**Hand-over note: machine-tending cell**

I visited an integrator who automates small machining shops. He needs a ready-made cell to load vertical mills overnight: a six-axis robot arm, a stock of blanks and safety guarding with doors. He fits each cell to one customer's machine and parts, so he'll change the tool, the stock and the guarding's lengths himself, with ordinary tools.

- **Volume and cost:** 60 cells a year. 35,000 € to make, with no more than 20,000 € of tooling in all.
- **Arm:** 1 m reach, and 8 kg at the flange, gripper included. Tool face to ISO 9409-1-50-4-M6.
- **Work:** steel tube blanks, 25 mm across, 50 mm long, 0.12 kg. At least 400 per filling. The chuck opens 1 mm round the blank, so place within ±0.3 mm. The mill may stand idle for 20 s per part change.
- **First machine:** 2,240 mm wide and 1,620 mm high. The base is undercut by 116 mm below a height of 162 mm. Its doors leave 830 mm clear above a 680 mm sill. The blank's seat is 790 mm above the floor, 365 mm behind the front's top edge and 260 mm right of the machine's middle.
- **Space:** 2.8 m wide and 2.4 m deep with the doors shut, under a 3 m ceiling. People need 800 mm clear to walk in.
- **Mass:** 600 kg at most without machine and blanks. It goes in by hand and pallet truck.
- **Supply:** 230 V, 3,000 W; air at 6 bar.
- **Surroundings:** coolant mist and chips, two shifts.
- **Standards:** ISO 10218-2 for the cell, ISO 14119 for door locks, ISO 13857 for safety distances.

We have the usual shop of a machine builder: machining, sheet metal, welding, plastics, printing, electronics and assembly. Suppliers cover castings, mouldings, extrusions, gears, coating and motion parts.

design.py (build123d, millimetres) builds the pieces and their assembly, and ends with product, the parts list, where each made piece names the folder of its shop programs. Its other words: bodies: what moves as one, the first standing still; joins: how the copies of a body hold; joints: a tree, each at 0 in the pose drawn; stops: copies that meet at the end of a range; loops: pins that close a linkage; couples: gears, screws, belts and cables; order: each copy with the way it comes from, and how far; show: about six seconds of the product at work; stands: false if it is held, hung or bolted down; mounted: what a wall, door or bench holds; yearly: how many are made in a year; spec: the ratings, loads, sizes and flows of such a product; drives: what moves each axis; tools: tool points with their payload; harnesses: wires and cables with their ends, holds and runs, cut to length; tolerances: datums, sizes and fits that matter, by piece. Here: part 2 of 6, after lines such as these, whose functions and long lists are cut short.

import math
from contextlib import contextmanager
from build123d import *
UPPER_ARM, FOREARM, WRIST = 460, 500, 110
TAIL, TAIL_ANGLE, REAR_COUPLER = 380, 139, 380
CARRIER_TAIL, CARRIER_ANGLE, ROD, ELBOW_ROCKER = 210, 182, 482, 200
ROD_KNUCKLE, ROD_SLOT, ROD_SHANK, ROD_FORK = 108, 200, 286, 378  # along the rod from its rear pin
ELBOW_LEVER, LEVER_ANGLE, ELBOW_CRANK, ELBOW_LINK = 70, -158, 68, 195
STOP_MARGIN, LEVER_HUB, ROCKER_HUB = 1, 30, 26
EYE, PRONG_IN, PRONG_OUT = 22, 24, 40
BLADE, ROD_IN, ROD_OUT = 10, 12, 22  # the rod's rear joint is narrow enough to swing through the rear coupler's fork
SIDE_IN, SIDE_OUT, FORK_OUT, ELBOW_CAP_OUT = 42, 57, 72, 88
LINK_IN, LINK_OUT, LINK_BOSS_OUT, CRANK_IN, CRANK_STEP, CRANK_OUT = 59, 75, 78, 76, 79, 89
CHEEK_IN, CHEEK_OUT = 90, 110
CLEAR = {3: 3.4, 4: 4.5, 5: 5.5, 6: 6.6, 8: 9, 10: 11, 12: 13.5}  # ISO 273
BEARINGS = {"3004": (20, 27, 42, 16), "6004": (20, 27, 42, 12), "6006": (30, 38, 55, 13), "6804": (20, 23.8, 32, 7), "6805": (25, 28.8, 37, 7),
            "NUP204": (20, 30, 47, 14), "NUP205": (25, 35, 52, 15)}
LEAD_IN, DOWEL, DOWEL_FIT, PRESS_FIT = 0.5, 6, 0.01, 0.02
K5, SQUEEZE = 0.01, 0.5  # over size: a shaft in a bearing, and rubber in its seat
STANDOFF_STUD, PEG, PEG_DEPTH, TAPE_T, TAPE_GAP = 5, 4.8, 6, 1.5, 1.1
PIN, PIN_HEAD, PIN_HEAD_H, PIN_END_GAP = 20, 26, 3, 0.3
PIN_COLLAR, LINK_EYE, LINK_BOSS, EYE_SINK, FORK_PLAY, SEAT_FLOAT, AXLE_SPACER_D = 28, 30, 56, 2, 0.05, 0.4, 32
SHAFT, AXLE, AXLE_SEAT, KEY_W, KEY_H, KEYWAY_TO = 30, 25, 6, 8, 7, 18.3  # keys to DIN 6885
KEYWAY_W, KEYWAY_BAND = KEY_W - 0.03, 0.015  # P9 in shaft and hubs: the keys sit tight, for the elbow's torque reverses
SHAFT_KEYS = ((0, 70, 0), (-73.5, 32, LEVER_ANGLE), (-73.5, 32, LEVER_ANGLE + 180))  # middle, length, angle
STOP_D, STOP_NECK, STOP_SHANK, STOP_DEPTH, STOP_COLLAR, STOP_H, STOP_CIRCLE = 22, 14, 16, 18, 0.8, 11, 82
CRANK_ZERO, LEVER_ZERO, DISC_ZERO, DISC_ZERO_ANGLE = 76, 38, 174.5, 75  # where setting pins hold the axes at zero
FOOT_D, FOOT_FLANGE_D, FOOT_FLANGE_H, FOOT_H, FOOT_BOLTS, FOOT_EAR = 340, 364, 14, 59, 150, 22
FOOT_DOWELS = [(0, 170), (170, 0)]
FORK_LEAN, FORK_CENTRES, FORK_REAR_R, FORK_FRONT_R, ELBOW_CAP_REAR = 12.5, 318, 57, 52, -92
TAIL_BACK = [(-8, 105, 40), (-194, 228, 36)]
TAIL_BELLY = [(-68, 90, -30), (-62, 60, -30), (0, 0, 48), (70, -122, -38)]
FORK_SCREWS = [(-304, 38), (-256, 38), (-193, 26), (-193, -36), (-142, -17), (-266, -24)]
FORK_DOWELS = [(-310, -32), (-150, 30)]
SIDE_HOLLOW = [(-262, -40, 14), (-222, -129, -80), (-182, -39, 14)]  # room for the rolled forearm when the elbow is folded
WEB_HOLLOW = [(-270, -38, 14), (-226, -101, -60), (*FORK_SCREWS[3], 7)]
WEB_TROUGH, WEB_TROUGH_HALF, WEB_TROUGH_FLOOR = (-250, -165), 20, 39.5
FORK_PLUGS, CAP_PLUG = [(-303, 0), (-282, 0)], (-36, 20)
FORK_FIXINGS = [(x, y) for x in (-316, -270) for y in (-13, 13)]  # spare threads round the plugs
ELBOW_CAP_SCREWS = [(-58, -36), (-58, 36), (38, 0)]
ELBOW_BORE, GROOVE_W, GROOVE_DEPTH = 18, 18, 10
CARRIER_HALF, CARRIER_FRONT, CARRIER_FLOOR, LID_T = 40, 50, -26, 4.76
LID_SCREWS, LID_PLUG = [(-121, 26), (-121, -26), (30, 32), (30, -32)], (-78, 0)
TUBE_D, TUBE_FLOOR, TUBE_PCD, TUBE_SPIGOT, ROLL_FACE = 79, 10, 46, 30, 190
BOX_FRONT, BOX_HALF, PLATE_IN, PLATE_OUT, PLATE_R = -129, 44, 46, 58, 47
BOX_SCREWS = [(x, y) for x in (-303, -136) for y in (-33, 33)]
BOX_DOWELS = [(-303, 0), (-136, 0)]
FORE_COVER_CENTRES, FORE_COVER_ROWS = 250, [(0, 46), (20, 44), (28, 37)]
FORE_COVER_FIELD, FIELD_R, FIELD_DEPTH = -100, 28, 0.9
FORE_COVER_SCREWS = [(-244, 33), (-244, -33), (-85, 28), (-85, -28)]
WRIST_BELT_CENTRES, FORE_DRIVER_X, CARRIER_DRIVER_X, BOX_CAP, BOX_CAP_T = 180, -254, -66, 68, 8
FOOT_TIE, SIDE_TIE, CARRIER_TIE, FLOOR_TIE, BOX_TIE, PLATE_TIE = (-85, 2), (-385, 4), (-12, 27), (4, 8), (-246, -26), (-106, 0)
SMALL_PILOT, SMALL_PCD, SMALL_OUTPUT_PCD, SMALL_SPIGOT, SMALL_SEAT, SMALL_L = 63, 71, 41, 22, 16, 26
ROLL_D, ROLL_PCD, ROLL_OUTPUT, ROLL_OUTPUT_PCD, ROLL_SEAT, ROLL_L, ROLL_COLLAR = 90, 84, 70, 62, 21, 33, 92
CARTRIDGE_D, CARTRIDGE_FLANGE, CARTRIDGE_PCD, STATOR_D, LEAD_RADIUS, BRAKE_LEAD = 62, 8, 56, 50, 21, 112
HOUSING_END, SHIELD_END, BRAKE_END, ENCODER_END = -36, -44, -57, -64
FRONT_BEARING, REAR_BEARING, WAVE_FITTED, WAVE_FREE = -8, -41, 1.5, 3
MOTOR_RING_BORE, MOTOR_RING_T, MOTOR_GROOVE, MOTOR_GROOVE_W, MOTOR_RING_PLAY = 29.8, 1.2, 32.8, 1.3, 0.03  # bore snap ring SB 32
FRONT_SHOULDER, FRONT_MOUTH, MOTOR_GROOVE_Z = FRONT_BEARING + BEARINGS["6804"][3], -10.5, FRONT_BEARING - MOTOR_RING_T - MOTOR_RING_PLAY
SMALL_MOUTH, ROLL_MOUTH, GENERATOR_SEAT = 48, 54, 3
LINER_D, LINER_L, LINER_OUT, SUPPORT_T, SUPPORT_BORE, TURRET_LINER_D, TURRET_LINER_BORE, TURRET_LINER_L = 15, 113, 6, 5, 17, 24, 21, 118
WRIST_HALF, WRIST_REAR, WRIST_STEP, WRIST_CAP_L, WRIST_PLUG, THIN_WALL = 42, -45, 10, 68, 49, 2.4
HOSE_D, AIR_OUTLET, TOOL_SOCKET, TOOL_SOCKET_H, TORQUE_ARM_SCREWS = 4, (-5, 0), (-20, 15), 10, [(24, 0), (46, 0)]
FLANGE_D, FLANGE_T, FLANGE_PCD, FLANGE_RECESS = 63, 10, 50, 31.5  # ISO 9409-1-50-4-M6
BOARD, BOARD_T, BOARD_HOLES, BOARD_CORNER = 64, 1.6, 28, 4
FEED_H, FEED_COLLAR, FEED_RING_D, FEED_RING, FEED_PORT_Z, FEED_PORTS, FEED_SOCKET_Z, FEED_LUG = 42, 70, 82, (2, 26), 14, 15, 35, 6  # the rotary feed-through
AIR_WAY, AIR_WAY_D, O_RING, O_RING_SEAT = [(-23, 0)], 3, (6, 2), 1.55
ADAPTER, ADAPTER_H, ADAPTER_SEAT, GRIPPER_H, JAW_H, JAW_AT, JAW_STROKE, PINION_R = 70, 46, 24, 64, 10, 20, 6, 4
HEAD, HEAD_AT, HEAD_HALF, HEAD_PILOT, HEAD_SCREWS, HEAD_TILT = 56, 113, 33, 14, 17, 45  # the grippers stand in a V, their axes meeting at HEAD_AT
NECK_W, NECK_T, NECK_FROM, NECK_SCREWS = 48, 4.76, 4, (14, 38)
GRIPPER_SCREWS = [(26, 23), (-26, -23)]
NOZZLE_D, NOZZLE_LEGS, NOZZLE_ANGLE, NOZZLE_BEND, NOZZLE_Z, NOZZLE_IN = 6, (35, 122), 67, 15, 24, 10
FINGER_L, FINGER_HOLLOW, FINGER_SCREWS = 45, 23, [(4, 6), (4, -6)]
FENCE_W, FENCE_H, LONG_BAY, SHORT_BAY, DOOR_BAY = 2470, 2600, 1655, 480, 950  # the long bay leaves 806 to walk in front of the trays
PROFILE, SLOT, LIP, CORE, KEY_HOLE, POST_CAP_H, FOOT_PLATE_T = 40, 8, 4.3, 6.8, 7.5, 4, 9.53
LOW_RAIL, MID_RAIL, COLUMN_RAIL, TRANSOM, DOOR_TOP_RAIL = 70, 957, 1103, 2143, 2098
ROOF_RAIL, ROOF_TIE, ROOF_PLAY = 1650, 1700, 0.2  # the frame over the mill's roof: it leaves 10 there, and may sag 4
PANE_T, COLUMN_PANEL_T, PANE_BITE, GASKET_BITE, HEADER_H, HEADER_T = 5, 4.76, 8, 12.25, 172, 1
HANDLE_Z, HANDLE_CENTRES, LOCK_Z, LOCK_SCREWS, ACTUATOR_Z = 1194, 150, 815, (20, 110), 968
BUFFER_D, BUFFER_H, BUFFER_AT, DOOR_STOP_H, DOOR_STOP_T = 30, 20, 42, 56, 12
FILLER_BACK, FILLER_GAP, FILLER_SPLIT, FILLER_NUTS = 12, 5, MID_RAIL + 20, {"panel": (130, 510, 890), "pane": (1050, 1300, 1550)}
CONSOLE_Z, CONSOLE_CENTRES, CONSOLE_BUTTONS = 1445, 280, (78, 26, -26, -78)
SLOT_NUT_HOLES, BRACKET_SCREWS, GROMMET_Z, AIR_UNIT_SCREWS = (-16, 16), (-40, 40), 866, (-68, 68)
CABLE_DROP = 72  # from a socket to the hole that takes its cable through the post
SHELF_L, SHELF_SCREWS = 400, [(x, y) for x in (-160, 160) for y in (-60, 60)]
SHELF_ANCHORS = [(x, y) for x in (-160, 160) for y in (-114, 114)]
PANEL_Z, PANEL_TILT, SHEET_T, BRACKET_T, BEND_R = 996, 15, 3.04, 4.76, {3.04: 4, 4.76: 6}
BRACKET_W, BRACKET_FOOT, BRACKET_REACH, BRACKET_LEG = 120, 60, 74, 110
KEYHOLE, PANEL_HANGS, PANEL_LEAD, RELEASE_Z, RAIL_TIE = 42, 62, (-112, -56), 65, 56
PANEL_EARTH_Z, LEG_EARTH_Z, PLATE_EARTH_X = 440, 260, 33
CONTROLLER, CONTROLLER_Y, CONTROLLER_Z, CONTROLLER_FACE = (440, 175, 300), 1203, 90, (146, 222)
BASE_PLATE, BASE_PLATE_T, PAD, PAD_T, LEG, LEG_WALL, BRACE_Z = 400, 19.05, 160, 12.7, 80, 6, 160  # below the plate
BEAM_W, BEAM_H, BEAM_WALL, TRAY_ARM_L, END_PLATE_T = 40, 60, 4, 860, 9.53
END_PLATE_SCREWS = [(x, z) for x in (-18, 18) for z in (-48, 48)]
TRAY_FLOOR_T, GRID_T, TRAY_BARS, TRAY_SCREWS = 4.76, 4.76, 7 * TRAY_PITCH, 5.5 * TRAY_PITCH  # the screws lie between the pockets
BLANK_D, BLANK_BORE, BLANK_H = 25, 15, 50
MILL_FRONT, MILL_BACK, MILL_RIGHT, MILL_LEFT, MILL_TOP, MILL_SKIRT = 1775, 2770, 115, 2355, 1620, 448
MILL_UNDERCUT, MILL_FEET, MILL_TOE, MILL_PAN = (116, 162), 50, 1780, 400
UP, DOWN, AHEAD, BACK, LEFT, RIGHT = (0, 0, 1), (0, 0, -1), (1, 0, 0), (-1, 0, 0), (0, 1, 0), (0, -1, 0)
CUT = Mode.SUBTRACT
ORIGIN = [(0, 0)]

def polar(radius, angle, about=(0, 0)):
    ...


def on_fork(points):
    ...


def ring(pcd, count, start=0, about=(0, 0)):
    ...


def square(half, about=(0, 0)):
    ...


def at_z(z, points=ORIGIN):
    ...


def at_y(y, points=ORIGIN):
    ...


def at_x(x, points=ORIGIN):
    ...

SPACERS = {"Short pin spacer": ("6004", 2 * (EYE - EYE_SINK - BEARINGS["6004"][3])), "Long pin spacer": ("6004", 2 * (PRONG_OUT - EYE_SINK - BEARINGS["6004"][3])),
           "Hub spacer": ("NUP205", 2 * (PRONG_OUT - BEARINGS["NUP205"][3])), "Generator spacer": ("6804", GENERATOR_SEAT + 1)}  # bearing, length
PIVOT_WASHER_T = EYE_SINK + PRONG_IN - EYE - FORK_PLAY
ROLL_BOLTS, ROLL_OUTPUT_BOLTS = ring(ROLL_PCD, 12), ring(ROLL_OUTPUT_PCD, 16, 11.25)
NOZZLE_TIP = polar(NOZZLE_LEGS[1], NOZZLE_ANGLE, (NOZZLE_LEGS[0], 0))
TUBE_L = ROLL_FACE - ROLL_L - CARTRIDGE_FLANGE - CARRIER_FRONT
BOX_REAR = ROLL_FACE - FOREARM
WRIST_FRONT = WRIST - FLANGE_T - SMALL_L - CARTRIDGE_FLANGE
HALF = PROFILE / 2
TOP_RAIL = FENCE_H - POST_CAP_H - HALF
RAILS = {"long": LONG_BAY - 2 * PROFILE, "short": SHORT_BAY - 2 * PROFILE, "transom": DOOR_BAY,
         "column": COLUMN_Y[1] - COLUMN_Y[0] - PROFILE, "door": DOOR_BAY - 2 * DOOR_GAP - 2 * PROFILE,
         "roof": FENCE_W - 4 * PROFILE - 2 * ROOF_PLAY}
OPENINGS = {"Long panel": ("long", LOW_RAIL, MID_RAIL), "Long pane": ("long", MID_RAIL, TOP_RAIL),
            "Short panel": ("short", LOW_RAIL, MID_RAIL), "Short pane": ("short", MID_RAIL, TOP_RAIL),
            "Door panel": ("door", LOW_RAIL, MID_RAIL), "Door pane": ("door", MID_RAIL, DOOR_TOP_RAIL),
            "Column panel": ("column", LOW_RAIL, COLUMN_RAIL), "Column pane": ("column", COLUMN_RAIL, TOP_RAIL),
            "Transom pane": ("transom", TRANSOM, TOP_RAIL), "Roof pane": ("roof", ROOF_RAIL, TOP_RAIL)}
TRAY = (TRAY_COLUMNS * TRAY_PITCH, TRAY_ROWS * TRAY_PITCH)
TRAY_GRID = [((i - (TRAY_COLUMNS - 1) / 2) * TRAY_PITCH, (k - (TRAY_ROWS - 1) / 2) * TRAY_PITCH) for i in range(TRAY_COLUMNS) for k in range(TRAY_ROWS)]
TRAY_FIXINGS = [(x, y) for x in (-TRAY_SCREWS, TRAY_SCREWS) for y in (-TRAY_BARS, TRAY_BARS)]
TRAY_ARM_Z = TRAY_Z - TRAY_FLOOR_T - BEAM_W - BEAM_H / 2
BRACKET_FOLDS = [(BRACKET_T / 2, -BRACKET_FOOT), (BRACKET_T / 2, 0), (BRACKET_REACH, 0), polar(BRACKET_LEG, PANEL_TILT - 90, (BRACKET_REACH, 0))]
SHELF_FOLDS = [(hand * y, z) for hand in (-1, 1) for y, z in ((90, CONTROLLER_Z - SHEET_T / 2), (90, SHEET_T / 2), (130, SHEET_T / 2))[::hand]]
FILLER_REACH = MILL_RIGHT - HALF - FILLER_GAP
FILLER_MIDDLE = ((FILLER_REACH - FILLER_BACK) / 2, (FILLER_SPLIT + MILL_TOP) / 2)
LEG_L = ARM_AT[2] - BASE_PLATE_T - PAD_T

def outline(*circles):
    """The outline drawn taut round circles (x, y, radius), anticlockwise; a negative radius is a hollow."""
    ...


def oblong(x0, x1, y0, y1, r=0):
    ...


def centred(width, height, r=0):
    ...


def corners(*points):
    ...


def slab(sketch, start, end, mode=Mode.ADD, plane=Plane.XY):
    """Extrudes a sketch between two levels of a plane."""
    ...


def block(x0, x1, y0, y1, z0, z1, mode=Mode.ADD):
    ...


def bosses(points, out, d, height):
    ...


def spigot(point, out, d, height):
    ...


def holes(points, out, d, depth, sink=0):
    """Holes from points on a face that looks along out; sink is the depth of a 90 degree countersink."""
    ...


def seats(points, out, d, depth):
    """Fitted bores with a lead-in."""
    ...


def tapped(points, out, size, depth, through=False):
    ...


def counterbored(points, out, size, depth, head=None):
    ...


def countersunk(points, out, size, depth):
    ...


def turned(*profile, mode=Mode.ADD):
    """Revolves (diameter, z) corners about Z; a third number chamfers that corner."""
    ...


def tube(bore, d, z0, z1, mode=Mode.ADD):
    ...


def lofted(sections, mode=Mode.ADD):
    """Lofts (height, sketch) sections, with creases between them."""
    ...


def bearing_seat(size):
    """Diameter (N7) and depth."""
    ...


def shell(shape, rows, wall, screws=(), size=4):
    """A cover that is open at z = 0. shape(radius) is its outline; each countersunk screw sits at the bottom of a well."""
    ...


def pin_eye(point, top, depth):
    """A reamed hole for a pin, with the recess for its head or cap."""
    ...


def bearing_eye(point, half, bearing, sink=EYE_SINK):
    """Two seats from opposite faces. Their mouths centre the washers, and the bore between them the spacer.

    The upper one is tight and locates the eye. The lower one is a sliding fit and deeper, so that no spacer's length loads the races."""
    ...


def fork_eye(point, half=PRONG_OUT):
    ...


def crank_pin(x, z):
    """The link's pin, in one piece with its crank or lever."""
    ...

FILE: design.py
def make_rear_coupler():
    with BuildPart() as coupler:
        slab(outline((0, 0, 26), (60, -74, -60), (REAR_COUPLER - 50, -74, -60), (REAR_COUPLER, 0, 21), (REAR_COUPLER - 50, 74, -60), (60, 74, -60)),
             -PRONG_OUT, PRONG_OUT)
        slab(outline((-30, 0, EYE), (30, 0, EYE), (52, 0, 10)), -30, 30, CUT, Plane.XZ)
        slab(outline((182, 0, PRONG_IN), (REAR_COUPLER + 30, 0, PRONG_IN)), -30, 30, CUT, Plane.XZ)
        bearing_eye((0, 0), PRONG_OUT, "6004")
        fork_eye((REAR_COUPLER, 0))
    return coupler.part


def keyway(z0, z1, both=False):
    block(-KEYWAY_TO if both else 0, KEYWAY_TO, -KEYWAY_W / 2, KEYWAY_W / 2, z0, z1, CUT)  # DIN 6885


def make_elbow_rocker():
    """A blade between the rod's rear prongs. Its bearing floats in the eye, for the front pivot locates the rod."""
    with BuildPart() as rocker:
        slab(outline((0, 0, ROCKER_HUB - 1), (140, -34, -40), (ELBOW_ROCKER, 0, 26), (140, 0, 40)), -BLADE, BLADE)
        bosses(at_z(-PRONG_OUT), UP, 2 * ROCKER_HUB, 2 * PRONG_OUT)
        bosses(at_z(-SIDE_IN - 2), UP, 42, 2 * SIDE_IN + 4)
        for z, out in ((BLADE, UP), (-BLADE, DOWN)):
            seats([(ELBOW_ROCKER, 0, z)], out, BEARINGS["3004"][2] + 0.01, BLADE)
        seats(at_z(SIDE_IN + 2), UP, SHAFT + 0.03, 2 * SIDE_IN + 4)
        keyway(-SIDE_IN - 2, SIDE_IN + 2)
    return rocker.part


def unbroached_lever():
    with BuildPart() as lever:
        slab(outline((0, 0, LEVER_HUB), (ELBOW_LEVER, 0, PIN)), CRANK_STEP, CRANK_OUT)
        bosses(at_z(SIDE_OUT + 1), UP, 50, CRANK_STEP - SIDE_OUT)
        bosses(at_z(SIDE_OUT), UP, 42, CHEEK_IN - SIDE_OUT)
        crank_pin(ELBOW_LEVER, CRANK_STEP)
        seats([(LEVER_ZERO, 0, CRANK_OUT)], UP, DOWEL + DOWEL_FIT, CRANK_OUT - CRANK_STEP)
        seats(at_z(CHEEK_IN), UP, SHAFT + 0.03, CHEEK_IN - SIDE_OUT)
    return lever.part


def make_elbow_lever():
    plain = unbroached_lever()
    with BuildPart() as lever:
        add(plain)
        keyway(SIDE_OUT, CHEEK_IN, both=True)
    return lever.part


def make_elbow_rod():
    """A wide fork for the carrier, a slim shank, and two close prongs that turn down behind a knuckle."""
    with BuildPart() as rod:
        slab(outline((0, 0, 19), (54, -2, 42), (ROD_KNUCKLE + 22, -55, -40), (ROD, 0, 20), (ROD_KNUCKLE, -2, 26), (52, 14, -26)), -PRONG_OUT, PRONG_OUT)
        for hand in (1, -1):
            slab(outline((-60, hand * (ROD_OUT + 40), 40), (ROD_SHANK, hand * (ROD_OUT + 40), 40)), -60, 60, CUT, Plane.XZ)
        fillet(rod.edges().filter_by(Axis.Y).filter_by_position(Axis.X, ROD_SHANK + 1, ROD_FORK), 25)
        slab(outline((-40, 0, ROD_IN), (ROD_SLOT, 0, ROD_IN)), -60, 60, CUT, Plane.XZ)
        slab(outline((ROD_FORK, 0, PRONG_IN), (ROD + 40, 0, PRONG_IN)), -30, 30, CUT, Plane.XZ)
        fork_eye((0, 0), ROD_OUT)
        fork_eye((ROD, 0))
    return rod.part


def pin(grip):
    """A headed pin; a cap and a screw draw it up on the inner rings."""
    end = PIN_END_GAP - grip
    with BuildPart() as bolt:
        turned((0, end), (PIN + K5, end, 1), (PIN + K5, 0), (PIN_HEAD, 0), (PIN_HEAD, PIN_HEAD_H - 0.5, LEAD_IN), (0, PIN_HEAD_H - 0.5))
        tapped(at_z(end), DOWN, 5, 12)
    return bolt.part


def make_long_pin():
    return pin(2 * (SIDE_OUT - PIN_HEAD_H))


def make_fork_pin():
    return pin(2 * (PRONG_OUT - PIN_HEAD_H))


def make_short_pin():
    return pin(2 * (ROD_OUT - PIN_HEAD_H))


def make_pivot_washer():  # it lies in the mouth of the bearing's seat, and its cone leads the fork on
    _, hub, d, _ = BEARINGS["6004"]
    with BuildPart() as washer:
        turned((PIN + 0.2, 0, LEAD_IN), (hub, 0), (hub, 0.5), (d - 0.4, 0.5), (d - 0.4, EYE_SINK), (hub + 3, PIVOT_WASHER_T), (PIN + 0.2, PIVOT_WASHER_T, LEAD_IN))
    return washer.part


def make_pin_cap():
    with BuildPart() as cap:
        turned((0, 0), (PIN_HEAD, 0), (PIN_HEAD, PIN_HEAD_H + 0.5, LEAD_IN), (0, PIN_HEAD_H + 0.5))
        countersunk(at_z(PIN_HEAD_H + 0.5), UP, 5, PIN_HEAD_H + 0.5)
    return cap.part


def make_shoulder_shaft():
    end = CHEEK_IN + BEARINGS["6006"][3] - PIN_END_GAP
    with BuildPart() as shaft:
        turned((0, -end), (SHAFT + K5, -end, 1), (SHAFT + K5, end, 1), (0, end))
        tapped(at_z(end), UP, 8, 18)
        tapped(at_z(-end), DOWN, 8, 18)
        for z, length, angle in SHAFT_KEYS:
            reach = (length - KEYWAY_W) / 2
            slab(outline((0, z - reach, KEYWAY_W / 2), (0, z + reach, KEYWAY_W / 2)), SHAFT / 2 - 4, SHAFT, CUT, Plane.YZ.rotated((0, 0, angle)))
    return shaft.part


def make_stop_pin():  # pressed in up to its collar; the neck carries the buffer
    with BuildPart() as stop:
        turned((0, -STOP_DEPTH), (STOP_SHANK + 0.04, -STOP_DEPTH, 1), (STOP_SHANK + 0.04, 0), (STOP_D - 2, 0), (STOP_D - 2, STOP_COLLAR), (STOP_NECK, STOP_COLLAR),
               (STOP_NECK, STOP_H, 1), (0, STOP_H))
    return stop.part


def make_shaft_cap():
    with BuildPart() as cap:
        turned((0, 0), (38, 0), (38, 6, 1), (0, 6))
        countersunk(at_z(6), UP, 8, 6)
    return cap.part


def make_rocker_axle():
    end = CHEEK_IN + AXLE_SEAT - PIN_END_GAP
    with BuildPart() as axle:
        turned((0, -end), (AXLE + K5, -end, 1), (AXLE + K5, end, 1), (0, end))
        tapped(at_z(end), UP, 8, 18)
        tapped(at_z(-end), DOWN, 8, 18)
    return axle.part


def spacer(bearing, length, d=None):
    bore, d = BEARINGS[bearing][0], d or BEARINGS[bearing][1]
    with BuildPart() as sleeve:
        turned((bore + 0.2, 0, LEAD_IN), (d, 0, LEAD_IN), (d, length, LEAD_IN), (bore + 0.2, length, LEAD_IN))
    return sleeve.part


def make_shaft_spacer():
    return spacer("6006", CHEEK_IN - SIDE_OUT)


def make_short_pin_spacer():
    return spacer(*SPACERS["Short pin spacer"])


def make_long_pin_spacer():
    return spacer(*SPACERS["Long pin spacer"])


def make_hub_spacer():
    return spacer(*SPACERS["Hub spacer"])


def make_axle_spacer():
    return spacer("NUP205", CHEEK_IN - PRONG_OUT, AXLE_SPACER_D)


# ======== Upper arm


def side_plate():
    thick = SIDE_OUT - SIDE_IN
    tail = polar(TAIL, TAIL_ANGLE)
    belly, low, high, saddle = on_fork([(-FORK_CENTRES, 0), (-130, -38), (-130, 38), (-345, 102)])
    hollow = [(*on_fork([(x, y)])[0], r) for x, y, r in SIDE_HOLLOW]
    with BuildPart() as side:
        slab(outline((*tail, 25), *TAIL_BELLY, (*belly, FORK_REAR_R - 2), *hollow, (*low, 14), (*high, 14), (*saddle, -46), *TAIL_BACK), 0, thick)
        chamfer(side.faces().sort_by(Axis.Z)[-1].outer_wire().edges(), 1.5)
        holes(at_z(thick), UP, 48, thick)
        seats(at_z(thick), UP, *bearing_seat("6006"))
        pin_eye(tail, thick, thick)
        holes(at_z(thick, on_fork(FORK_SCREWS)), UP, CLEAR[6], thick)
        seats(at_z(thick, on_fork(FORK_DOWELS)), UP, DOWEL + DOWEL_FIT, thick)
    return side.part


def make_right_arm_side():
    plain = side_plate()
    with BuildPart() as side:
        add(plain)
        holes(at_z(SIDE_OUT - SIDE_IN, on_fork([SIDE_TIE])), UP, PEG, PEG_DEPTH)
    return side.part


def make_left_arm_side():
    return mirror(side_plate(), Plane.XY)


def make_arm_web():
    with BuildPart() as web:
        slab(outline((-320, -38, 14), *WEB_HOLLOW, (-140, -14, 14), (-142, 34, 14), (-320, 36, 14)), -SIDE_IN, SIDE_IN)
        slab(oblong(-324, -205, -EYE, EYE, 10), -60, 24, CUT, Plane.XZ)
        slab(oblong(*WEB_TROUGH, -WEB_TROUGH_HALF, WEB_TROUGH_HALF, 10), WEB_TROUGH_FLOOR, 60, CUT, Plane.XZ)  # for the forearm's corners
        holes(at_z(SIDE_IN, [(-172, 0)]), UP, 36, 2 * SIDE_IN)  # lightening
        for z, out in ((SIDE_IN, UP), (-SIDE_IN, DOWN)):
            tapped(at_z(z, FORK_SCREWS), out, 6, 14)
            seats(at_z(z, FORK_DOWELS), out, DOWEL - DOWEL_FIT, 8)
    return web.part


def make_right_fork_plate():
    thick = FORK_OUT - SIDE_OUT
    with BuildPart() as plate:
        slab(outline((-FORK_CENTRES, 0, FORK_REAR_R), (0, 0, FORK_FRONT_R)), 0, thick)
        chamfer(plate.faces().sort_by(Axis.Z)[-1].outer_wire().edges(), 5)
        holes(at_z(0), DOWN, 48, thick)
        seats(at_z(0), DOWN, *bearing_seat("6006"))
        slab(outline((-FORK_CENTRES - FORK_REAR_R, 0, GROOVE_W / 2), (-60, 0, GROOVE_W / 2)), 0, GROOVE_DEPTH, CUT)  # wire way
        slab(outline((-80, 0, GROOVE_W / 2), (-46, 0, GROOVE_W / 2)), 0, thick, CUT)
        counterbored(at_z(thick, FORK_SCREWS), UP, 6, thick)
        seats(at_z(0, FORK_DOWELS), DOWN, DOWEL + DOWEL_FIT, 8)
        tapped(at_z(thick, ELBOW_CAP_SCREWS + FORK_FIXINGS), UP, 3, 8)
        tapped(at_z(thick, FORK_PLUGS), UP, 8, thick - GROOVE_DEPTH, through=True)
    return plate.part


def make_left_fork_plate():
    return mirror(make_right_fork_plate(), Plane.XY)


def make_elbow_cap():
    rim, top = FORK_FRONT_R - 5, ELBOW_CAP_OUT - FORK_OUT

    def plan(r):
        return outline((0, 0, r), (ELBOW_CAP_REAR + 12, rim - 12, r - rim + 12), (ELBOW_CAP_REAR + 12, 12 - rim, r - rim + 12))

    with BuildPart() as cap:
        shell(plan, [(0, rim), (top - 4, rim - 1), (top, rim - 5)], 2, ELBOW_CAP_SCREWS, 3)
        bosses(at_z(top - 1, [CAP_PLUG]), DOWN, 16, 4)
        holes(at_z(top, [CAP_PLUG]), UP, 8.3, 5)
    return cap.part


def make_elbow_axle():
    end = SIDE_OUT + BEARINGS["6006"][3]
    with BuildPart() as axle:
        turned((ELBOW_BORE, PRONG_IN, 1.5), (SHAFT + 0.06, PRONG_IN, 1), (SHAFT + 0.06, PRONG_OUT), (38, PRONG_OUT), (38, SIDE_OUT),
               (SHAFT + K5, SIDE_OUT), (SHAFT + K5, end, 1), (ELBOW_BORE, end, 1.5))
    return axle.part


# ======== Carrier, forearm and wrist


def make_carrier():
    eye = polar(CARRIER_TAIL, CARRIER_ANGLE)
    edge = CARRIER_HALF - 3
    with BuildPart() as carrier:
        slab(outline((*eye, 27), (CARRIER_FRONT - 3, -edge, 3), (CARRIER_FRONT - 3, edge, 3), (-130, CARRIER_HALF - 20, 20)), -CARRIER_HALF, CARRIER_HALF)
        for hand in (1, -1):  # the tail narrows to lie between the rod's prongs
            slab(corners((-260, -50), (-120, -50), (-160, 50), (-260, 50)), hand * EYE, hand * CARRIER_HALF, CUT)
        bearing_eye(eye, EYE, "6004")
        # the driver's room and the wire way
        slab(oblong(-113, -24, -35, 35, 9), -CARRIER_HALF, -CARRIER_FLOOR, CUT, Plane.XZ)
        slab(oblong(-60, 34, -PRONG_IN, PRONG_IN, 9), -CARRIER_HALF, -CARRIER_FLOOR, CUT, Plane.XZ)
        seats(at_z(CARRIER_HALF), UP, SHAFT, CARRIER_HALF)
        seats(at_z(-CARRIER_HALF), DOWN, SHAFT, CARRIER_HALF)
        tapped(at_y(CARRIER_FLOOR, square(BOARD_HOLES, (CARRIER_DRIVER_X, 0))), LEFT, 3, 16, through=True)
        tapped(at_y(CARRIER_HALF, LID_SCREWS), LEFT, 3, 8)
        holes(at_y(-CARRIER_HALF, [FLOOR_TIE]), RIGHT, PEG, CARRIER_HALF + CARRIER_FLOOR)
        holes(at_z(-CARRIER_HALF, [CARRIER_TIE]), DOWN, PEG, CARRIER_HALF - PRONG_IN)
        seats(at_x(CARRIER_FRONT), AHEAD, TUBE_SPIGOT, 17)
        tapped(at_x(CARRIER_FRONT, ring(TUBE_PCD, 6)), AHEAD, 5, 12)
    return carrier.part


def make_carrier_lid():
    with BuildPart() as lid:
        slab(oblong(-128, CARRIER_FRONT - 6, 1 - CARRIER_HALF, CARRIER_HALF - 1, 4), 0, LID_T)
        holes(at_z(LID_T, LID_SCREWS), UP, CLEAR[3], LID_T)
        tapped(at_z(LID_T, [LID_PLUG]), UP, 8, LID_T, through=True)
    return lid.part


def make_roll_tube():
    bore = CARTRIDGE_D + 0.04
    with BuildPart() as pipe:
        turned((22, -4, 1), (TUBE_SPIGOT - 0.02, -4, LEAD_IN), (TUBE_SPIGOT - 0.02, 0), (TUBE_D, 0, LEAD_IN), (TUBE_D, TUBE_L - 26),
               (ROLL_COLLAR, TUBE_L - 14), (ROLL_COLLAR, TUBE_L, LEAD_IN), (bore, TUBE_L, LEAD_IN), (bore, TUBE_FLOOR), (22, TUBE_FLOOR, 1))
        holes(at_z(0, ring(TUBE_PCD, 6, 30)), DOWN, CLEAR[5], TUBE_FLOOR)
        tapped(at_z(TUBE_L, ROLL_BOLTS), UP, 3, 11)
    return pipe.part


def make_forearm_box():
    with BuildPart() as box:
        slab(oblong(BOX_REAR, BOX_FRONT, -BOX_HALF, BOX_HALF, 6), -PLATE_IN, PLATE_IN)
        slab(oblong(BOX_REAR + 14, BOX_FRONT - 14, 6 - BOX_HALF, BOX_HALF - 6, 5), -PLATE_IN, PLATE_IN, CUT)
        seats(at_x(BOX_REAR), BACK, SMALL_SPIGOT + 0.02, 14)
        holes(at_x(BOX_REAR, ROLL_OUTPUT_BOLTS), BACK, CLEAR[3], 14)
        seats(at_x(BOX_FRONT), AHEAD, BOX_CAP, 14)  # a key reaches the roll flange's screws through here; a sealing cap shuts it
        holes(at_y(-BOX_HALF, [BOX_TIE]), RIGHT, PEG, 6)
        for z, out in ((PLATE_IN, UP), (-PLATE_IN, DOWN)):
            tapped(at_z(z, BOX_SCREWS), out, 5, 12)
            seats(at_z(z, BOX_DOWELS), out, DOWEL - DOWEL_FIT, 8)
    return box.part


def forearm_plate():
    thick = PLATE_OUT - PLATE_IN
    slab(outline((BOX_REAR + 6, 6 - BOX_HALF, 6), (-FORE_COVER_CENTRES, 0, PLATE_R), (0, 0, PLATE_R), (-FORE_COVER_CENTRES, 0, PLATE_R),
                 (BOX_REAR + 6, BOX_HALF - 6, 6)), 0, thick)
    counterbored(at_z(thick, BOX_SCREWS), UP, 5, thick)
    seats(at_z(0, BOX_DOWELS), DOWN, DOWEL + DOWEL_FIT, thick)
    tapped(at_z(thick, FORE_COVER_SCREWS), UP, 3, 8)
    return thick


def make_drive_plate():
    motor = (-WRIST_BELT_CENTRES, 0)
    with BuildPart() as plate:
        thick = forearm_plate()
        seats(at_z(thick), UP, SMALL_PILOT + 0.02, thick)
        holes(at_z(thick, [motor]), UP, CARTRIDGE_D + 1, thick)  # play to tension the belt
        tapped(at_z(thick, square(BOARD_HOLES, (FORE_DRIVER_X, 0))), UP, 3, thick, through=True)
        tapped(at_z(thick, ring(SMALL_PCD, 6) + ring(SMALL_PCD, 6, about=motor)), UP, 4, thick, through=True)
    return plate.part


def make_bearing_plate():
    with BuildPart() as plate:
        thick = forearm_plate()
        holes(at_z(0), DOWN, 33, thick)
        seats(at_z(0), DOWN, *bearing_seat("6805"))
        slab(outline((-260, 0, 28), (-172, 0, 28)), 0, thick, CUT)  # the driver's plugs are reached through here, and it comes out on edge
        holes(at_z(thick, square(BOARD_HOLES, (FORE_DRIVER_X, 0))[:2]), UP, CLEAR[5], thick)  # for the key to its rear screws
        holes(at_z(thick, [PLATE_TIE]), UP, PEG, PEG_DEPTH)
    return plate.part


def forearm_cover_plan(r):
    return outline((-FORE_COVER_CENTRES, 0, r), (0, 0, r))


def rim_of(plan, r, width=THIN_WALL):
    return plan(r) - plan(r - width)


def make_forearm_cover():
    top, flat = FORE_COVER_ROWS[-1]

    def field(r):  # sunk into the flat side
        corner = r - FIELD_R + 6
        return outline((-FORE_COVER_CENTRES, 0, r), (FORE_COVER_FIELD - 6, 6 - FIELD_R, corner), (FORE_COVER_FIELD - 6, FIELD_R - 6, corner))

    with BuildPart() as cover:
        shell(forearm_cover_plan, FORE_COVER_ROWS, THIN_WALL, FORE_COVER_SCREWS, 3)
        lofted([(z, outline((0, 0, r), (-56, 26, r - 26), (-56, -26, r - 26))) for z, r in ((top, flat - 1), (top + 2, flat - 4))])
        slab(field(FIELD_R + 1), top - THIN_WALL - FIELD_DEPTH, top)
        lofted([(top - FIELD_DEPTH, field(FIELD_R - 2)), (top, field(FIELD_R))], CUT)
        slab(rim_of(forearm_cover_plan, FORE_COVER_ROWS[0][1] + 1, 5), 0, TAPE_GAP, CUT)  # room for the gasket
    return cover.part


def make_wrist_body():
    step = WRIST_HALF - THIN_WALL - 0.2
    with BuildPart() as wrist:
        slab(centred(2 * WRIST_HALF, 2 * WRIST_HALF, 10), WRIST_REAR + WRIST_STEP, WRIST_FRONT, plane=Plane.YZ)
        slab(centred(2 * step, 2 * step, 7.5), WRIST_REAR, WRIST_REAR + WRIST_STEP, plane=Plane.YZ)
        seats(at_x(WRIST_FRONT), AHEAD, CARTRIDGE_D + 0.04, 36)
        holes(at_x(WRIST_REAR), BACK, CARTRIDGE_D + 2, WRIST_FRONT - WRIST_REAR - 36)
        seats(at_z(-WRIST_HALF), DOWN, WRIST_PLUG, WRIST_HALF)
        holes(at_z(0), DOWN, WRIST_PLUG - 1, WRIST_HALF - 6)
        seats(at_z(WRIST_HALF), UP, SMALL_SPIGOT + 0.02, 6)
        holes(at_z(WRIST_HALF, ring(SMALL_OUTPUT_PCD, 8, 22.5)), UP, CLEAR[3], 6)
        tapped(at_x(WRIST_FRONT, ring(SMALL_PCD, 6, 30)), AHEAD, 4, 9)
        tapped(at_y(-WRIST_HALF, [AIR_OUTLET, TOOL_SOCKET]), RIGHT, 8, 20, through=True)
        tapped(at_y(-WRIST_HALF, TORQUE_ARM_SCREWS), RIGHT, 4, 6.5)
        tapped(at_x(WRIST_REAR, square(BOARD_HOLES)), BACK, 3, 7)
        for y, out in ((step, LEFT), (-step, RIGHT)):
            tapped([(WRIST_REAR + WRIST_STEP / 2, y, 0)], out, 3, 9, through=True)
    return wrist.part


def make_torque_arm():  # its fork holds the feed-through's ring still, and leaves it free otherwise
    lug, slot = WRIST + FEED_PORT_Z, FEED_LUG + 0.1
    with BuildPart() as arm:
        slab(oblong(TORQUE_ARM_SCREWS[0][0] - 8, lug + 8, -8, 8, 2), 0, SHEET_T)
        slab(outline((lug - 4, 0, slot / 2), (lug + 8, 0, slot / 2)), 0, SHEET_T, CUT)
        holes(at_z(SHEET_T, TORQUE_ARM_SCREWS), UP, CLEAR[4], SHEET_T)
    return arm.part


def make_wrist_axle():
    end = PLATE_IN + BEARINGS["6805"][3]
    with BuildPart() as axle:
        turned((17, WRIST_HALF - 8, 1.5), (WRIST_PLUG + 0.08, WRIST_HALF - 8, LEAD_IN), (WRIST_PLUG + 0.08, WRIST_HALF), (54, WRIST_HALF),
               (54, WRIST_HALF + 3), (28.5, WRIST_HALF + 3), (28.5, PLATE_IN), (25 + K5, PLATE_IN), (25 + K5, end, LEAD_IN), (17, end, 1.5))
    return axle.part


def wrist_cap_plan(r):
    return centred(2 * r, 2 * r, max(r - 32, 4))


def make_wrist_cap():  # closes over the driver; it comes off with the wrist bent square
    with BuildPart() as cap:
        shell(wrist_cap_plan, [(0, WRIST_HALF), (WRIST_CAP_L - 10, WRIST_HALF), (WRIST_CAP_L, WRIST_HALF - 9)], THIN_WALL)
        holes([(0, WRIST_HALF, WRIST_STEP / 2 - TAPE_GAP)], LEFT, CLEAR[3], 2 * WRIST_HALF)
    return cap.part

def motor_housing(flange, mouth, bolts, hole):  # the front bearing lies between a shoulder and a snap ring, and locates the rotor both ways
    seat, _ = bearing_seat("6804")
    with BuildPart() as housing:
        turned((28, 2), (mouth - 0.02, 2, LEAD_IN), (mouth - 0.02, 0), (flange, 0), (flange, -CARTRIDGE_FLANGE), (CARTRIDGE_D, -CARTRIDGE_FLANGE),
               (CARTRIDGE_D, HOUSING_END, LEAD_IN), (STATOR_D + 0.04, HOUSING_END, LEAD_IN), (STATOR_D + 0.04, -11), (44, -11), (44, FRONT_MOUTH),
               (seat, FRONT_MOUTH, LEAD_IN / 2), (seat, FRONT_SHOULDER), (28, FRONT_SHOULDER))
        tube(0, MOTOR_GROOVE, MOTOR_GROOVE_Z, MOTOR_GROOVE_Z + MOTOR_GROOVE_W, CUT)
        holes(at_z(0, bolts), UP, hole, CARTRIDGE_FLANGE)
        tapped(at_z(HOUSING_END, ring(CARTRIDGE_PCD, 3, 30)), DOWN, 3, 9)
    return housing.part


def make_motor_housing():
    return motor_housing(TUBE_D, SMALL_MOUTH, ring(SMALL_PCD, 6), 5.1)  # wide holes, so that it can tension the wrist belt


def make_roll_housing():
    return motor_housing(ROLL_D, ROLL_MOUTH, ROLL_BOLTS, CLEAR[3])


def cartridge_holes(top, depth):
    holes(at_z(top, ring(CARTRIDGE_PCD, 3, 30)), UP, CLEAR[3], depth)
    holes([(0, LEAD_RADIUS, top)], UP, 4.5, depth)  # for the stator's leads


def make_end_shield():  # the rear bearing floats in it, against a wave washer
    seat, floor = BEARINGS["6804"][2] + 0.01, REAR_BEARING - WAVE_FITTED
    with BuildPart() as shield:
        turned((seat, HOUSING_END + 3, LEAD_IN), (STATOR_D + 0.02, HOUSING_END + 3, LEAD_IN), (STATOR_D + 0.02, HOUSING_END), (CARTRIDGE_D - 0.4, HOUSING_END),
               (CARTRIDGE_D - 0.4, SHIELD_END), (25, SHIELD_END), (25, floor), (seat, floor))
        cartridge_holes(HOUSING_END + 3, 11)
    return shield.part


def make_rotor_shaft():
    with BuildPart() as shaft:
        turned((16, 13), (20 + K5, 13, LEAD_IN), (20 + K5, -8), (23, -8), (23, -10), (26, -10), (26, -13), (23, -13), (23, -34), (20 + K5, -34),
               (20 + K5, ENCODER_END + 1, LEAD_IN), (16, ENCODER_END + 1))
    return shaft.part


def make_generator_spacer():  # a wave generator or pulley is pressed home against it, and so clamps the front bearing
    return spacer(*SPACERS["Generator spacer"])


def make_liner_support():  # centred by the roll tube, it carries the liner's rear end in a plain bearing
    rear = ENCODER_END - SUPPORT_T
    with BuildPart() as support:
        turned((SUPPORT_BORE, rear, LEAD_IN), (CARTRIDGE_D - 0.04, rear, LEAD_IN), (CARTRIDGE_D - 0.04, ENCODER_END, LEAD_IN), (SUPPORT_BORE, ENCODER_END, LEAD_IN))
        holes(at_z(ENCODER_END, ring(CARTRIDGE_PCD, 3, 30)), UP, CLEAR[3], SUPPORT_T)
        seats(at_z(rear, [polar(LEAD_RADIUS, a) for a in (BRAKE_LEAD, 90, 180 - BRAKE_LEAD)]), DOWN, 5.5, SUPPORT_T)  # for the leads
    return support.part


def make_wrist_liner():  # keeps the wires off the rotor shaft
    with BuildPart() as liner:
        tube(LINER_D - 2, LINER_D, 0, LINER_L)
    return liner.part


def make_turret_liner():
    with BuildPart() as liner:
        tube(TURRET_LINER_BORE, TURRET_LINER_D, 0, TURRET_LINER_L)
    return liner.part


def make_tool_flange():  # ISO 9409-1-50-4-M6
    with BuildPart() as flange:
        turned((SMALL_SPIGOT + 0.02, 0, LEAD_IN), (FLANGE_D, 0, LEAD_IN), (FLANGE_D, FLANGE_T, LEAD_IN), (FLANGE_RECESS, FLANGE_T, LEAD_IN),
               (FLANGE_RECESS, FLANGE_T - 6), (SMALL_SPIGOT + 0.02, FLANGE_T - 6))
        counterbored(at_z(FLANGE_T, ring(SMALL_OUTPUT_PCD, 8, 22.5)), UP, 3, FLANGE_T, head=4)
        tapped(at_z(FLANGE_T, ring(FLANGE_PCD, 4, 45)), UP, 6, FLANGE_T, through=True)
        holes([(FLANGE_PCD / 2, 0, FLANGE_T)], UP, DOWEL + DOWEL_FIT, FLANGE_T)
    return flange.part


def make_gripper_adapter():
    side = ADAPTER / 2
    with BuildPart() as adapter:
        slab(centred(ADAPTER, ADAPTER, 4), 0, ADAPTER_H)
        spigot((0, 0, 0), DOWN, FLANGE_RECESS - 0.06, 4)
        counterbored(at_z(ADAPTER_H, ring(FLANGE_PCD, 4, 45)), UP, 6, ADAPTER_H, head=ADAPTER_H - ADAPTER_SEAT)
        seats([(FLANGE_PCD / 2, 0, 0)], DOWN, DOWEL - DOWEL_FIT, 8)
        for hand in (1, -1):  # the neck plates lie in these beds
            slab(oblong(-NECK_W / 2 - 0.15, NECK_W / 2 + 0.15, NECK_FROM - 0.15, ADAPTER_H + 10, 6), hand * HEAD_HALF, hand * side, CUT, Plane.XZ)
            tapped([(0, hand * HEAD_HALF, z) for z in NECK_SCREWS], (0, hand, 0), 6, 13)
        # the air comes through an O-ring in the face
        holes(at_z(0, AIR_WAY), DOWN, O_RING[0] + 2 * O_RING[1] + 0.1, O_RING_SEAT)
        holes(at_z(0, AIR_WAY), DOWN, AIR_WAY_D + 0.5, NOZZLE_Z)
        holes([(-side, 0, NOZZLE_Z)], BACK, NOZZLE_D + 0.1, NOZZLE_IN + NOZZLE_D)
    return adapter.part


def make_neck_plate():
    with BuildPart() as plate:
        slab(outline((6 - NECK_W / 2, NECK_FROM + 6, 6), (NECK_W / 2 - 6, NECK_FROM + 6, 6), (0, HEAD_AT, NECK_W / 2)), 0, NECK_T)
        holes([(0, y, NECK_T) for y in (*NECK_SCREWS, HEAD_AT - HEAD_SCREWS, HEAD_AT + HEAD_SCREWS)], UP, CLEAR[6], NECK_T)
        holes([(0, HEAD_AT, NECK_T)], UP, HEAD_PILOT, NECK_T)
    return plate.part


def make_gripper_head():  # a gripper sits on its faces toward +x and +y
    half = HEAD / 2
    with BuildPart() as head:
        slab(corners((half, half), (-half, half), (-half, -6), (-6, -half), (half, -half)), -HEAD_HALF, HEAD_HALF)
        tapped([(half, -y, x) for x, y in GRIPPER_SCREWS], AHEAD, 5, 11)
        tapped([(y, half, x) for x, y in GRIPPER_SCREWS], LEFT, 5, 11)
        for z, out in ((HEAD_HALF, UP), (-HEAD_HALF, DOWN)):
            spigot((0, 0, z), out, HEAD_PILOT - 0.2, 4)
            tapped(at_z(z, ring(2 * HEAD_SCREWS, 2, HEAD_TILT)), out, 6, 13)
    return head.part


def make_finger():
    with BuildPart() as finger:
        slab(oblong(-10, 10, -11, 11, 2), 0, 6)
        slab(oblong(-10, -1, -11, 11, 2), 6, FINGER_L)
        holes([(-JAW_AT, 0, FINGER_L)], UP, FINGER_HOLLOW, 28)  # the hollow that centres the blank
        holes(at_z(6, FINGER_SCREWS), UP, CLEAR[4], 6)
    return finger.part


def make_nozzle():  # soft tube, bent by hand to aim it
    with BuildPart() as nozzle:
        with BuildLine(Plane.YZ) as path:
            FilletPolyline((0, 0), (NOZZLE_LEGS[0], 0), NOZZLE_TIP, radius=NOZZLE_BEND)
        with BuildSketch(Plane.XZ):
            Circle(NOZZLE_D / 2)
            Circle(NOZZLE_D / 2 - 1, mode=CUT)
        sweep(path=path.line)
    return nozzle.part


def make_driver_board():
    with BuildPart() as board:
        slab(centred(BOARD, BOARD, BOARD_CORNER), 0, BOARD_T)
        holes(at_z(BOARD_T, square(BOARD_HOLES)), UP, 3.2, BOARD_T)
    return board.part


# ======== Fence


def profile_section():
    """Outline and hollows of the 40 x 40 profile: three slots, and a closed face toward -y."""
    neck, floor, lip = SLOT / 2, HALF - GASKET_BITE, HALF - LIP
    room = [(lip, -9), (12.5, -9), (floor, -neck), (floor, neck), (12.5, 9), (lip, 9)]
    corner = [polar(3, a, (HALF - 3, HALF - 3)) for a in range(0, 91, 15)]
    void = [(11.5, 11.5), (17.5, 11.5), (17.5, 16.5), (16.5, 17.5), (11.5, 17.5)]

    def turn(points, angle):
        return [polar(y, angle + 90, polar(x, angle)) for x, y in points]

    slot = [(HALF, -neck), (lip, -neck), *room, (lip, neck), (HALF, neck)]
    rim = [p for angle in (0, 90, 180) for p in turn(slot + corner, angle)] + turn(corner, 270)
    return rim, [turn(slot, angle) for angle in (0, 90, 180)], [turn(room, 270)] + [turn(void, angle) for angle in (0, 90, 180, 270)]


def profile(length, tapped_ends=(), across=(), through=(), face_threads=(), handle=(), foot=False):
    """A length of profile along z. across and through: levels of the holes by which a key reaches the rails' screws."""
    _, slots, hollows = profile_section()
    with BuildPart() as bar:
        with BuildSketch():
            RectangleRounded(PROFILE, PROFILE, 3)
            Circle(CORE / 2, mode=CUT)
            for points in slots + hollows:
                Polygon(*points, align=None, mode=CUT)
        extrude(amount=length)
        for out in tapped_ends:
            tapped(at_z(length if out == UP else 0), out, 8, 22, through=True)
        if foot:
            tapped(at_z(0), DOWN, 12, 35)
        if across:
            holes([(HALF, 0, z) for z in across], AHEAD, KEY_HOLE, PROFILE)
        if through:
            holes([(0, -HALF, z) for z in through], RIGHT, KEY_HOLE, PROFILE)
        if handle:
            holes([(0, -HALF, z) for z in handle], RIGHT, 8, HALF + 8)
        if face_threads:
            tapped([(0, -HALF, z) for z in face_threads], RIGHT, 5, HALF, through=True)
    return bar.part


def post(across, through=(), face_threads=()):
    def levels(heights):
        return [z - FOOT_PLATE_T for z in heights]

    return profile(FENCE_H - POST_CAP_H - FOOT_PLATE_T, (), levels(across), levels(through), levels(face_threads), foot=True)


def make_side_post():
    return post([LOW_RAIL, MID_RAIL, TOP_RAIL])


def make_corner_post():
    return post([LOW_RAIL, MID_RAIL, TOP_RAIL], [TRANSOM, TOP_RAIL])


def make_column_post():
    return post([LOW_RAIL, COLUMN_RAIL, TRANSOM, TOP_RAIL], [LOCK_Z - CABLE_DROP, LOCK_Z + RELEASE_Z], [LOCK_Z + z for z in LOCK_SCREWS])


def make_console_post():
    console = [CONSOLE_Z - CONSOLE_CENTRES / 2, CONSOLE_Z + CONSOLE_CENTRES / 2]
    return post([LOW_RAIL, COLUMN_RAIL, TRANSOM, TOP_RAIL], [LOCK_Z - CABLE_DROP, LOCK_Z + RELEASE_Z, console[0] + 11 - CABLE_DROP],
                [LOCK_Z + z for z in LOCK_SCREWS] + console)


def stile(face_threads=(), handle=()):
    foot = LOW_RAIL - HALF
    return profile(DOOR_TOP_RAIL + HALF - foot, across=[z - foot for z in (LOW_RAIL, MID_RAIL, DOOR_TOP_RAIL)],
                   face_threads=[z - foot for z in face_threads], handle=[z - foot for z in handle])


def make_hinge_stile():
    return stile()


def make_lock_stile():
    return stile([ACTUATOR_Z - 22, ACTUATOR_Z + 22], [HANDLE_Z - HANDLE_CENTRES / 2, HANDLE_Z + HANDLE_CENTRES / 2])


def make_long_rail():
    return profile(RAILS["long"], [DOWN, UP])


def make_short_rail():
    return profile(RAILS["short"], [DOWN, UP])


def make_column_rail():
    return profile(RAILS["column"], [DOWN, UP])


def make_transom_rail():
    return profile(RAILS["transom"], [DOWN, UP])


def make_door_rail():
    return profile(RAILS["door"], [DOWN, UP])


def make_roof_rail():
    return profile(RAILS["roof"], [DOWN, UP])


def make_roof_stile():
    return profile(TOP_RAIL - ROOF_RAIL + PROFILE, across=[HALF, TOP_RAIL - ROOF_RAIL + HALF])


def opening(name, bite=0):
    """Width and height between posts and rails, with what reaches into their slots."""
    rail, low, high = OPENINGS[name]
    return RAILS[rail] + 2 * bite, high - low - PROFILE + 2 * bite


def sheet(width, height, thick):
    with BuildPart() as plate:
        Box(width, height, thick)
    return plate.part


def make_long_panel():
    return sheet(*opening("Long panel", PANE_BITE), PANE_T)


def make_short_panel():
    return sheet(*opening("Short panel", PANE_BITE), PANE_T)


def make_door_panel():
    return sheet(*opening("Door panel", PANE_BITE), PANE_T)


def make_long_pane():
    return sheet(*opening("Long pane", PANE_BITE), PANE_T)


def make_short_pane():
    return sheet(*opening("Short pane", PANE_BITE), PANE_T)


def make_door_pane():
    return sheet(*opening("Door pane", PANE_BITE), PANE_T)


def make_column_pane():
    return sheet(*opening("Column pane", PANE_BITE), PANE_T)


def make_transom_pane():
    return sheet(*opening("Transom pane", PANE_BITE), PANE_T)


def make_roof_pane():
    return sheet(*opening("Roof pane", PANE_BITE), PANE_T)


def make_long_header():
    return sheet(RAILS["long"] - 2, HEADER_H, HEADER_T)


def make_short_header():
    return sheet(RAILS["short"] - 2, HEADER_H, HEADER_T)


def make_column_header():
    return sheet(RAILS["column"] - 2, HEADER_H, HEADER_T)


def make_transom_header():
    return sheet(RAILS["transom"] - 2, HEADER_H, HEADER_T)


def make_column_panel():
    middle = (LOW_RAIL + COLUMN_RAIL) / 2
    with BuildPart() as panel:
        with BuildSketch():
            RectangleRounded(*opening("Column panel", PANE_BITE), 2)
            with Locations((FENCE_W / 2 - CONTROLLER_Y, CONTROLLER_Z + CONTROLLER[2] / 2 - middle)):
                RectangleRounded(CONTROLLER_FACE[0] + 4, CONTROLLER_FACE[1] + 4, 3, mode=CUT)
        extrude(amount=COLUMN_PANEL_T)
        holes([(x, PANEL_Z - BRACKET_FOOT + 20 - middle, COLUMN_PANEL_T) for x in BRACKET_SCREWS], UP, CLEAR[6], COLUMN_PANEL_T)
        tapped([(0, PANEL_EARTH_Z - middle, COLUMN_PANEL_T)], UP, 4, COLUMN_PANEL_T, through=True)
        holes([(PANEL_LEAD[0], GROMMET_Z - middle, COLUMN_PANEL_T)], UP, 22, COLUMN_PANEL_T)
    return panel.part


def bent_strip(points, width, thick):
    """A strip along x, folded through (y, z) points on its middle line."""
    with BuildSketch(Plane.YZ) as section:
        with BuildLine():
            FilletPolyline(*points, radius=BEND_R[thick] + thick / 2)
        trace(line_width=thick)
    extrude(section.sketch, amount=width / 2, both=True)


def make_panel_bracket():
    with BuildPart() as bracket:
        bent_strip(BRACKET_FOLDS, BRACKET_W, BRACKET_T)
        holes([(x, 0, 20 - BRACKET_FOOT) for x in BRACKET_SCREWS], RIGHT, CLEAR[6], BRACKET_T)
        leg = Plane(origin=(0, BRACKET_REACH, 0), x_dir=AHEAD, z_dir=(0, *polar(1, PANEL_TILT)))
        for x in BRACKET_SCREWS:  # the hand panel hangs in these keyholes, and a key reaches the screws through them
            slab(outline((x, KEYHOLE, 8), (x + 7.5, KEYHOLE + 10, -4), (x, PANEL_HANGS - 0.2, 3.5), (x - 7.5, KEYHOLE + 10, -4)), -BRACKET_T, BRACKET_T, CUT, leg)
    return bracket.part


def make_controller_shelf():
    with BuildPart() as shelf:
        bent_strip(SHELF_FOLDS, SHELF_L, SHEET_T)
        holes(at_z(CONTROLLER_Z, SHELF_SCREWS), UP, CLEAR[6], SHEET_T)
        holes(at_z(SHEET_T, SHELF_ANCHORS), UP, CLEAR[8], SHEET_T)
    return shelf.part


def foot_plate(x0, x1, posts, earth=False):
    with BuildPart() as plate:
        slab(oblong(x0, x1, -38, 38, 6), 0, FOOT_PLATE_T)
        holes(at_z(FOOT_PLATE_T, [(x, y) for x in (x0 + 13, x1 - 13) for y in (-25, 25)]), UP, CLEAR[10], FOOT_PLATE_T)
        countersunk(at_z(0, posts), DOWN, 12, FOOT_PLATE_T)
        if earth:
            tapped([(-PLATE_EARTH_X, 0, FOOT_PLATE_T)], UP, 4, FOOT_PLATE_T, through=True)
    return plate.part


def make_foot_plate():
    return foot_plate(-44, 86, ORIGIN, earth=True)


def make_double_foot_plate():
    return foot_plate(-90, 90, [(-HALF, 0), (HALF, 0)])


def make_post_tie():
    with BuildPart() as tie:
        slab(centred(2 * PROFILE - 8, 56, 4), 0, SHEET_T)
        holes(at_z(SHEET_T, [(x, y) for x in (-HALF, HALF) for y in SLOT_NUT_HOLES]), UP, CLEAR[5], SHEET_T)
    return tie.part


def make_door_stop():  # a door shut at 1 m/s brings 4.5 J: its buffer gives 5.5 mm at 1.6 kN, and the lock's actuator has 8 to spare
    top = BUFFER_H + DOOR_STOP_T
    with BuildPart() as stop:
        slab(oblong(2 - HALF, BUFFER_AT + 18, -DOOR_STOP_H / 2, DOOR_STOP_H / 2, 4), 0, top)
        block(HALF - 2, 2 * BUFFER_AT, -DOOR_STOP_H, DOOR_STOP_H, 0, BUFFER_H, CUT)
        counterbored([(0, y, top) for y in SLOT_NUT_HOLES], UP, 5, top, head=top - 24)
        tapped([(BUFFER_AT, 0, top)], UP, 8, DOOR_STOP_T, through=True)
    return stop.part


def filler_holes(kind, zero=(0, 0)):
    return [(-zero[0], level + y - zero[1]) for level in FILLER_NUTS[kind] for y in SLOT_NUT_HOLES]


def make_filler_panel():  # closes the slot between a wall's last post and the mill; x runs inward from the post's middle
    (cut_in, cut_up), low = MILL_UNDERCUT, LOW_RAIL - HALF
    edge = corners((-FILLER_BACK, low), (FILLER_REACH + cut_in * (1 - low / cut_up), low), (FILLER_REACH, cut_up), (FILLER_REACH, FILLER_SPLIT - 2), (-FILLER_BACK, FILLER_SPLIT - 2))
    with BuildPart() as panel:
        slab(Pos(0, -FILLER_SPLIT / 2) * edge, 0, SHEET_T)
        fillet(panel.edges().filter_by(Axis.Z), 2)
        holes(at_z(SHEET_T, filler_holes("panel", (0, FILLER_SPLIT / 2))), UP, CLEAR[5], SHEET_T)
    return panel.part


def make_filler_pane():  # the same above the dark panels, up to the mill's roof
    with BuildPart() as pane:
        Box(FILLER_REACH + FILLER_BACK, MILL_TOP - FILLER_SPLIT, PANE_T)
        holes(at_z(PANE_T / 2, filler_holes("pane", FILLER_MIDDLE)), UP, CLEAR[6], PANE_T)
    return pane.part


def make_rail_tie():
    places = [(0, y) for y in SLOT_NUT_HOLES] + [(RAIL_TIE + x, SLOT_NUT_HOLES[1]) for x in SLOT_NUT_HOLES]
    with BuildPart() as tie:
        slab(outline((*places[0], 12), (*places[3], 12), (*places[1], 12)), 0, SHEET_T)
        holes(at_z(SHEET_T, places), UP, CLEAR[5], SHEET_T)
    return tie.part


# ======== Base and trays


def box_tube(width, height, wall, length):
    slab(centred(width, height, 2 * wall), 0, length)
    slab(centred(width - 2 * wall, height - 2 * wall, wall), 0, length, CUT)


def make_base_plate():
    with BuildPart() as plate:
        slab(centred(BASE_PLATE, BASE_PLATE, 10), 0, BASE_PLATE_T)
        tapped(at_z(BASE_PLATE_T, square(FOOT_BOLTS)), UP, 12, BASE_PLATE_T, through=True)
        holes(at_z(BASE_PLATE_T, FOOT_DOWELS), UP, DOWEL - DOWEL_FIT, BASE_PLATE_T)
    return plate.part


def make_base_leg():
    with BuildPart() as leg:
        box_tube(LEG, LEG, LEG_WALL, LEG_L)
        tapped([(x, LEG / 2, TRAY_ARM_Z - PAD_T + z) for x, z in END_PLATE_SCREWS], LEFT, 6, LEG_WALL, through=True)
        tapped([(LEG / 2, 20, LEG_EARTH_Z - PAD_T)], AHEAD, 4, LEG_WALL, through=True)
    return leg.part


def make_base_brace():
    with BuildPart() as brace:
        box_tube(BEAM_W, BEAM_H, BEAM_WALL, 2 * FOOT_BOLTS - LEG)
        tapped([(0, BEAM_H / 2, FOOT_BOLTS - LEG / 2 + z) for z in AIR_UNIT_SCREWS], LEFT, 4, BEAM_WALL, through=True)  # they also vent the weld
    return brace.part


def make_base_pad():
    with BuildPart() as pad:
        slab(centred(PAD, PAD, 10), 0, PAD_T)
        holes(at_z(PAD_T, [(-58, 58), (58, 58)]), UP, 17.5, PAD_T)  # M16 floor anchors
    return pad.part


def make_tray_arm():
    with BuildPart() as arm:
        box_tube(BEAM_W, BEAM_H, BEAM_WALL, TRAY_ARM_L)
    return arm.part


def make_tray_bar():
    with BuildPart() as bar:
        box_tube(BEAM_W, BEAM_W, BEAM_WALL, TRAY[0])
        tapped([(0, BEAM_W / 2, TRAY[0] / 2 + z) for z in (-TRAY_SCREWS, TRAY_SCREWS)], LEFT, 4, BEAM_WALL, through=True)
    return bar.part


def make_end_plate():
    with BuildPart() as plate:
        slab(centred(60, 130, 6), 0, END_PLATE_T)
        holes(at_z(END_PLATE_T, END_PLATE_SCREWS), UP, CLEAR[6], END_PLATE_T)
    return plate.part


def make_tray_floor():
    with BuildPart() as floor:
        slab(centred(*TRAY, 10), 0, TRAY_FLOOR_T)
        holes(at_z(TRAY_FLOOR_T, TRAY_FIXINGS), UP, CLEAR[4], TRAY_FLOOR_T)
    return floor.part


def make_tray_grid():
    with BuildPart() as grid:
        slab(centred(*TRAY, 10), 0, GRID_T)
        holes(at_z(GRID_T, TRAY_GRID), UP, BLANK_D + 1, GRID_T)
        holes(at_z(GRID_T, TRAY_FIXINGS), UP, CLEAR[4], GRID_T)
    return grid.part


# ======== Bought parts of the cell. On the front of the fence, z looks outward and y up.


def make_gasket(name):
    thick = COLUMN_PANEL_T if name == "Column panel" else PANE_T
    with BuildPart() as gasket:
        Box(*opening(name, GASKET_BITE), SLOT + SQUEEZE)
        Box(*opening(name, PANE_BITE), thick, mode=CUT)
        Box(*opening(name), SLOT + SQUEEZE, mode=CUT)
    return gasket.part


def make_post_cap(height=POST_CAP_H):
    with BuildPart() as cap:
        slab(centred(PROFILE, PROFILE, 3), 0, height)
        bosses(at_z(0), DOWN, CORE + 0.04, 10)  # the peg is ribbed
    return cap.part


def make_slot_nut():
    with BuildPart() as nut:
        slab(corners((-8, 0), (-8, -3), (-4, -6), (4, -6), (8, -3), (8, 0)), -26, 26, plane=Plane.XZ)
        holes([(0, y, 0) for y in SLOT_NUT_HOLES], UP, 5, 6)
    return nut.part
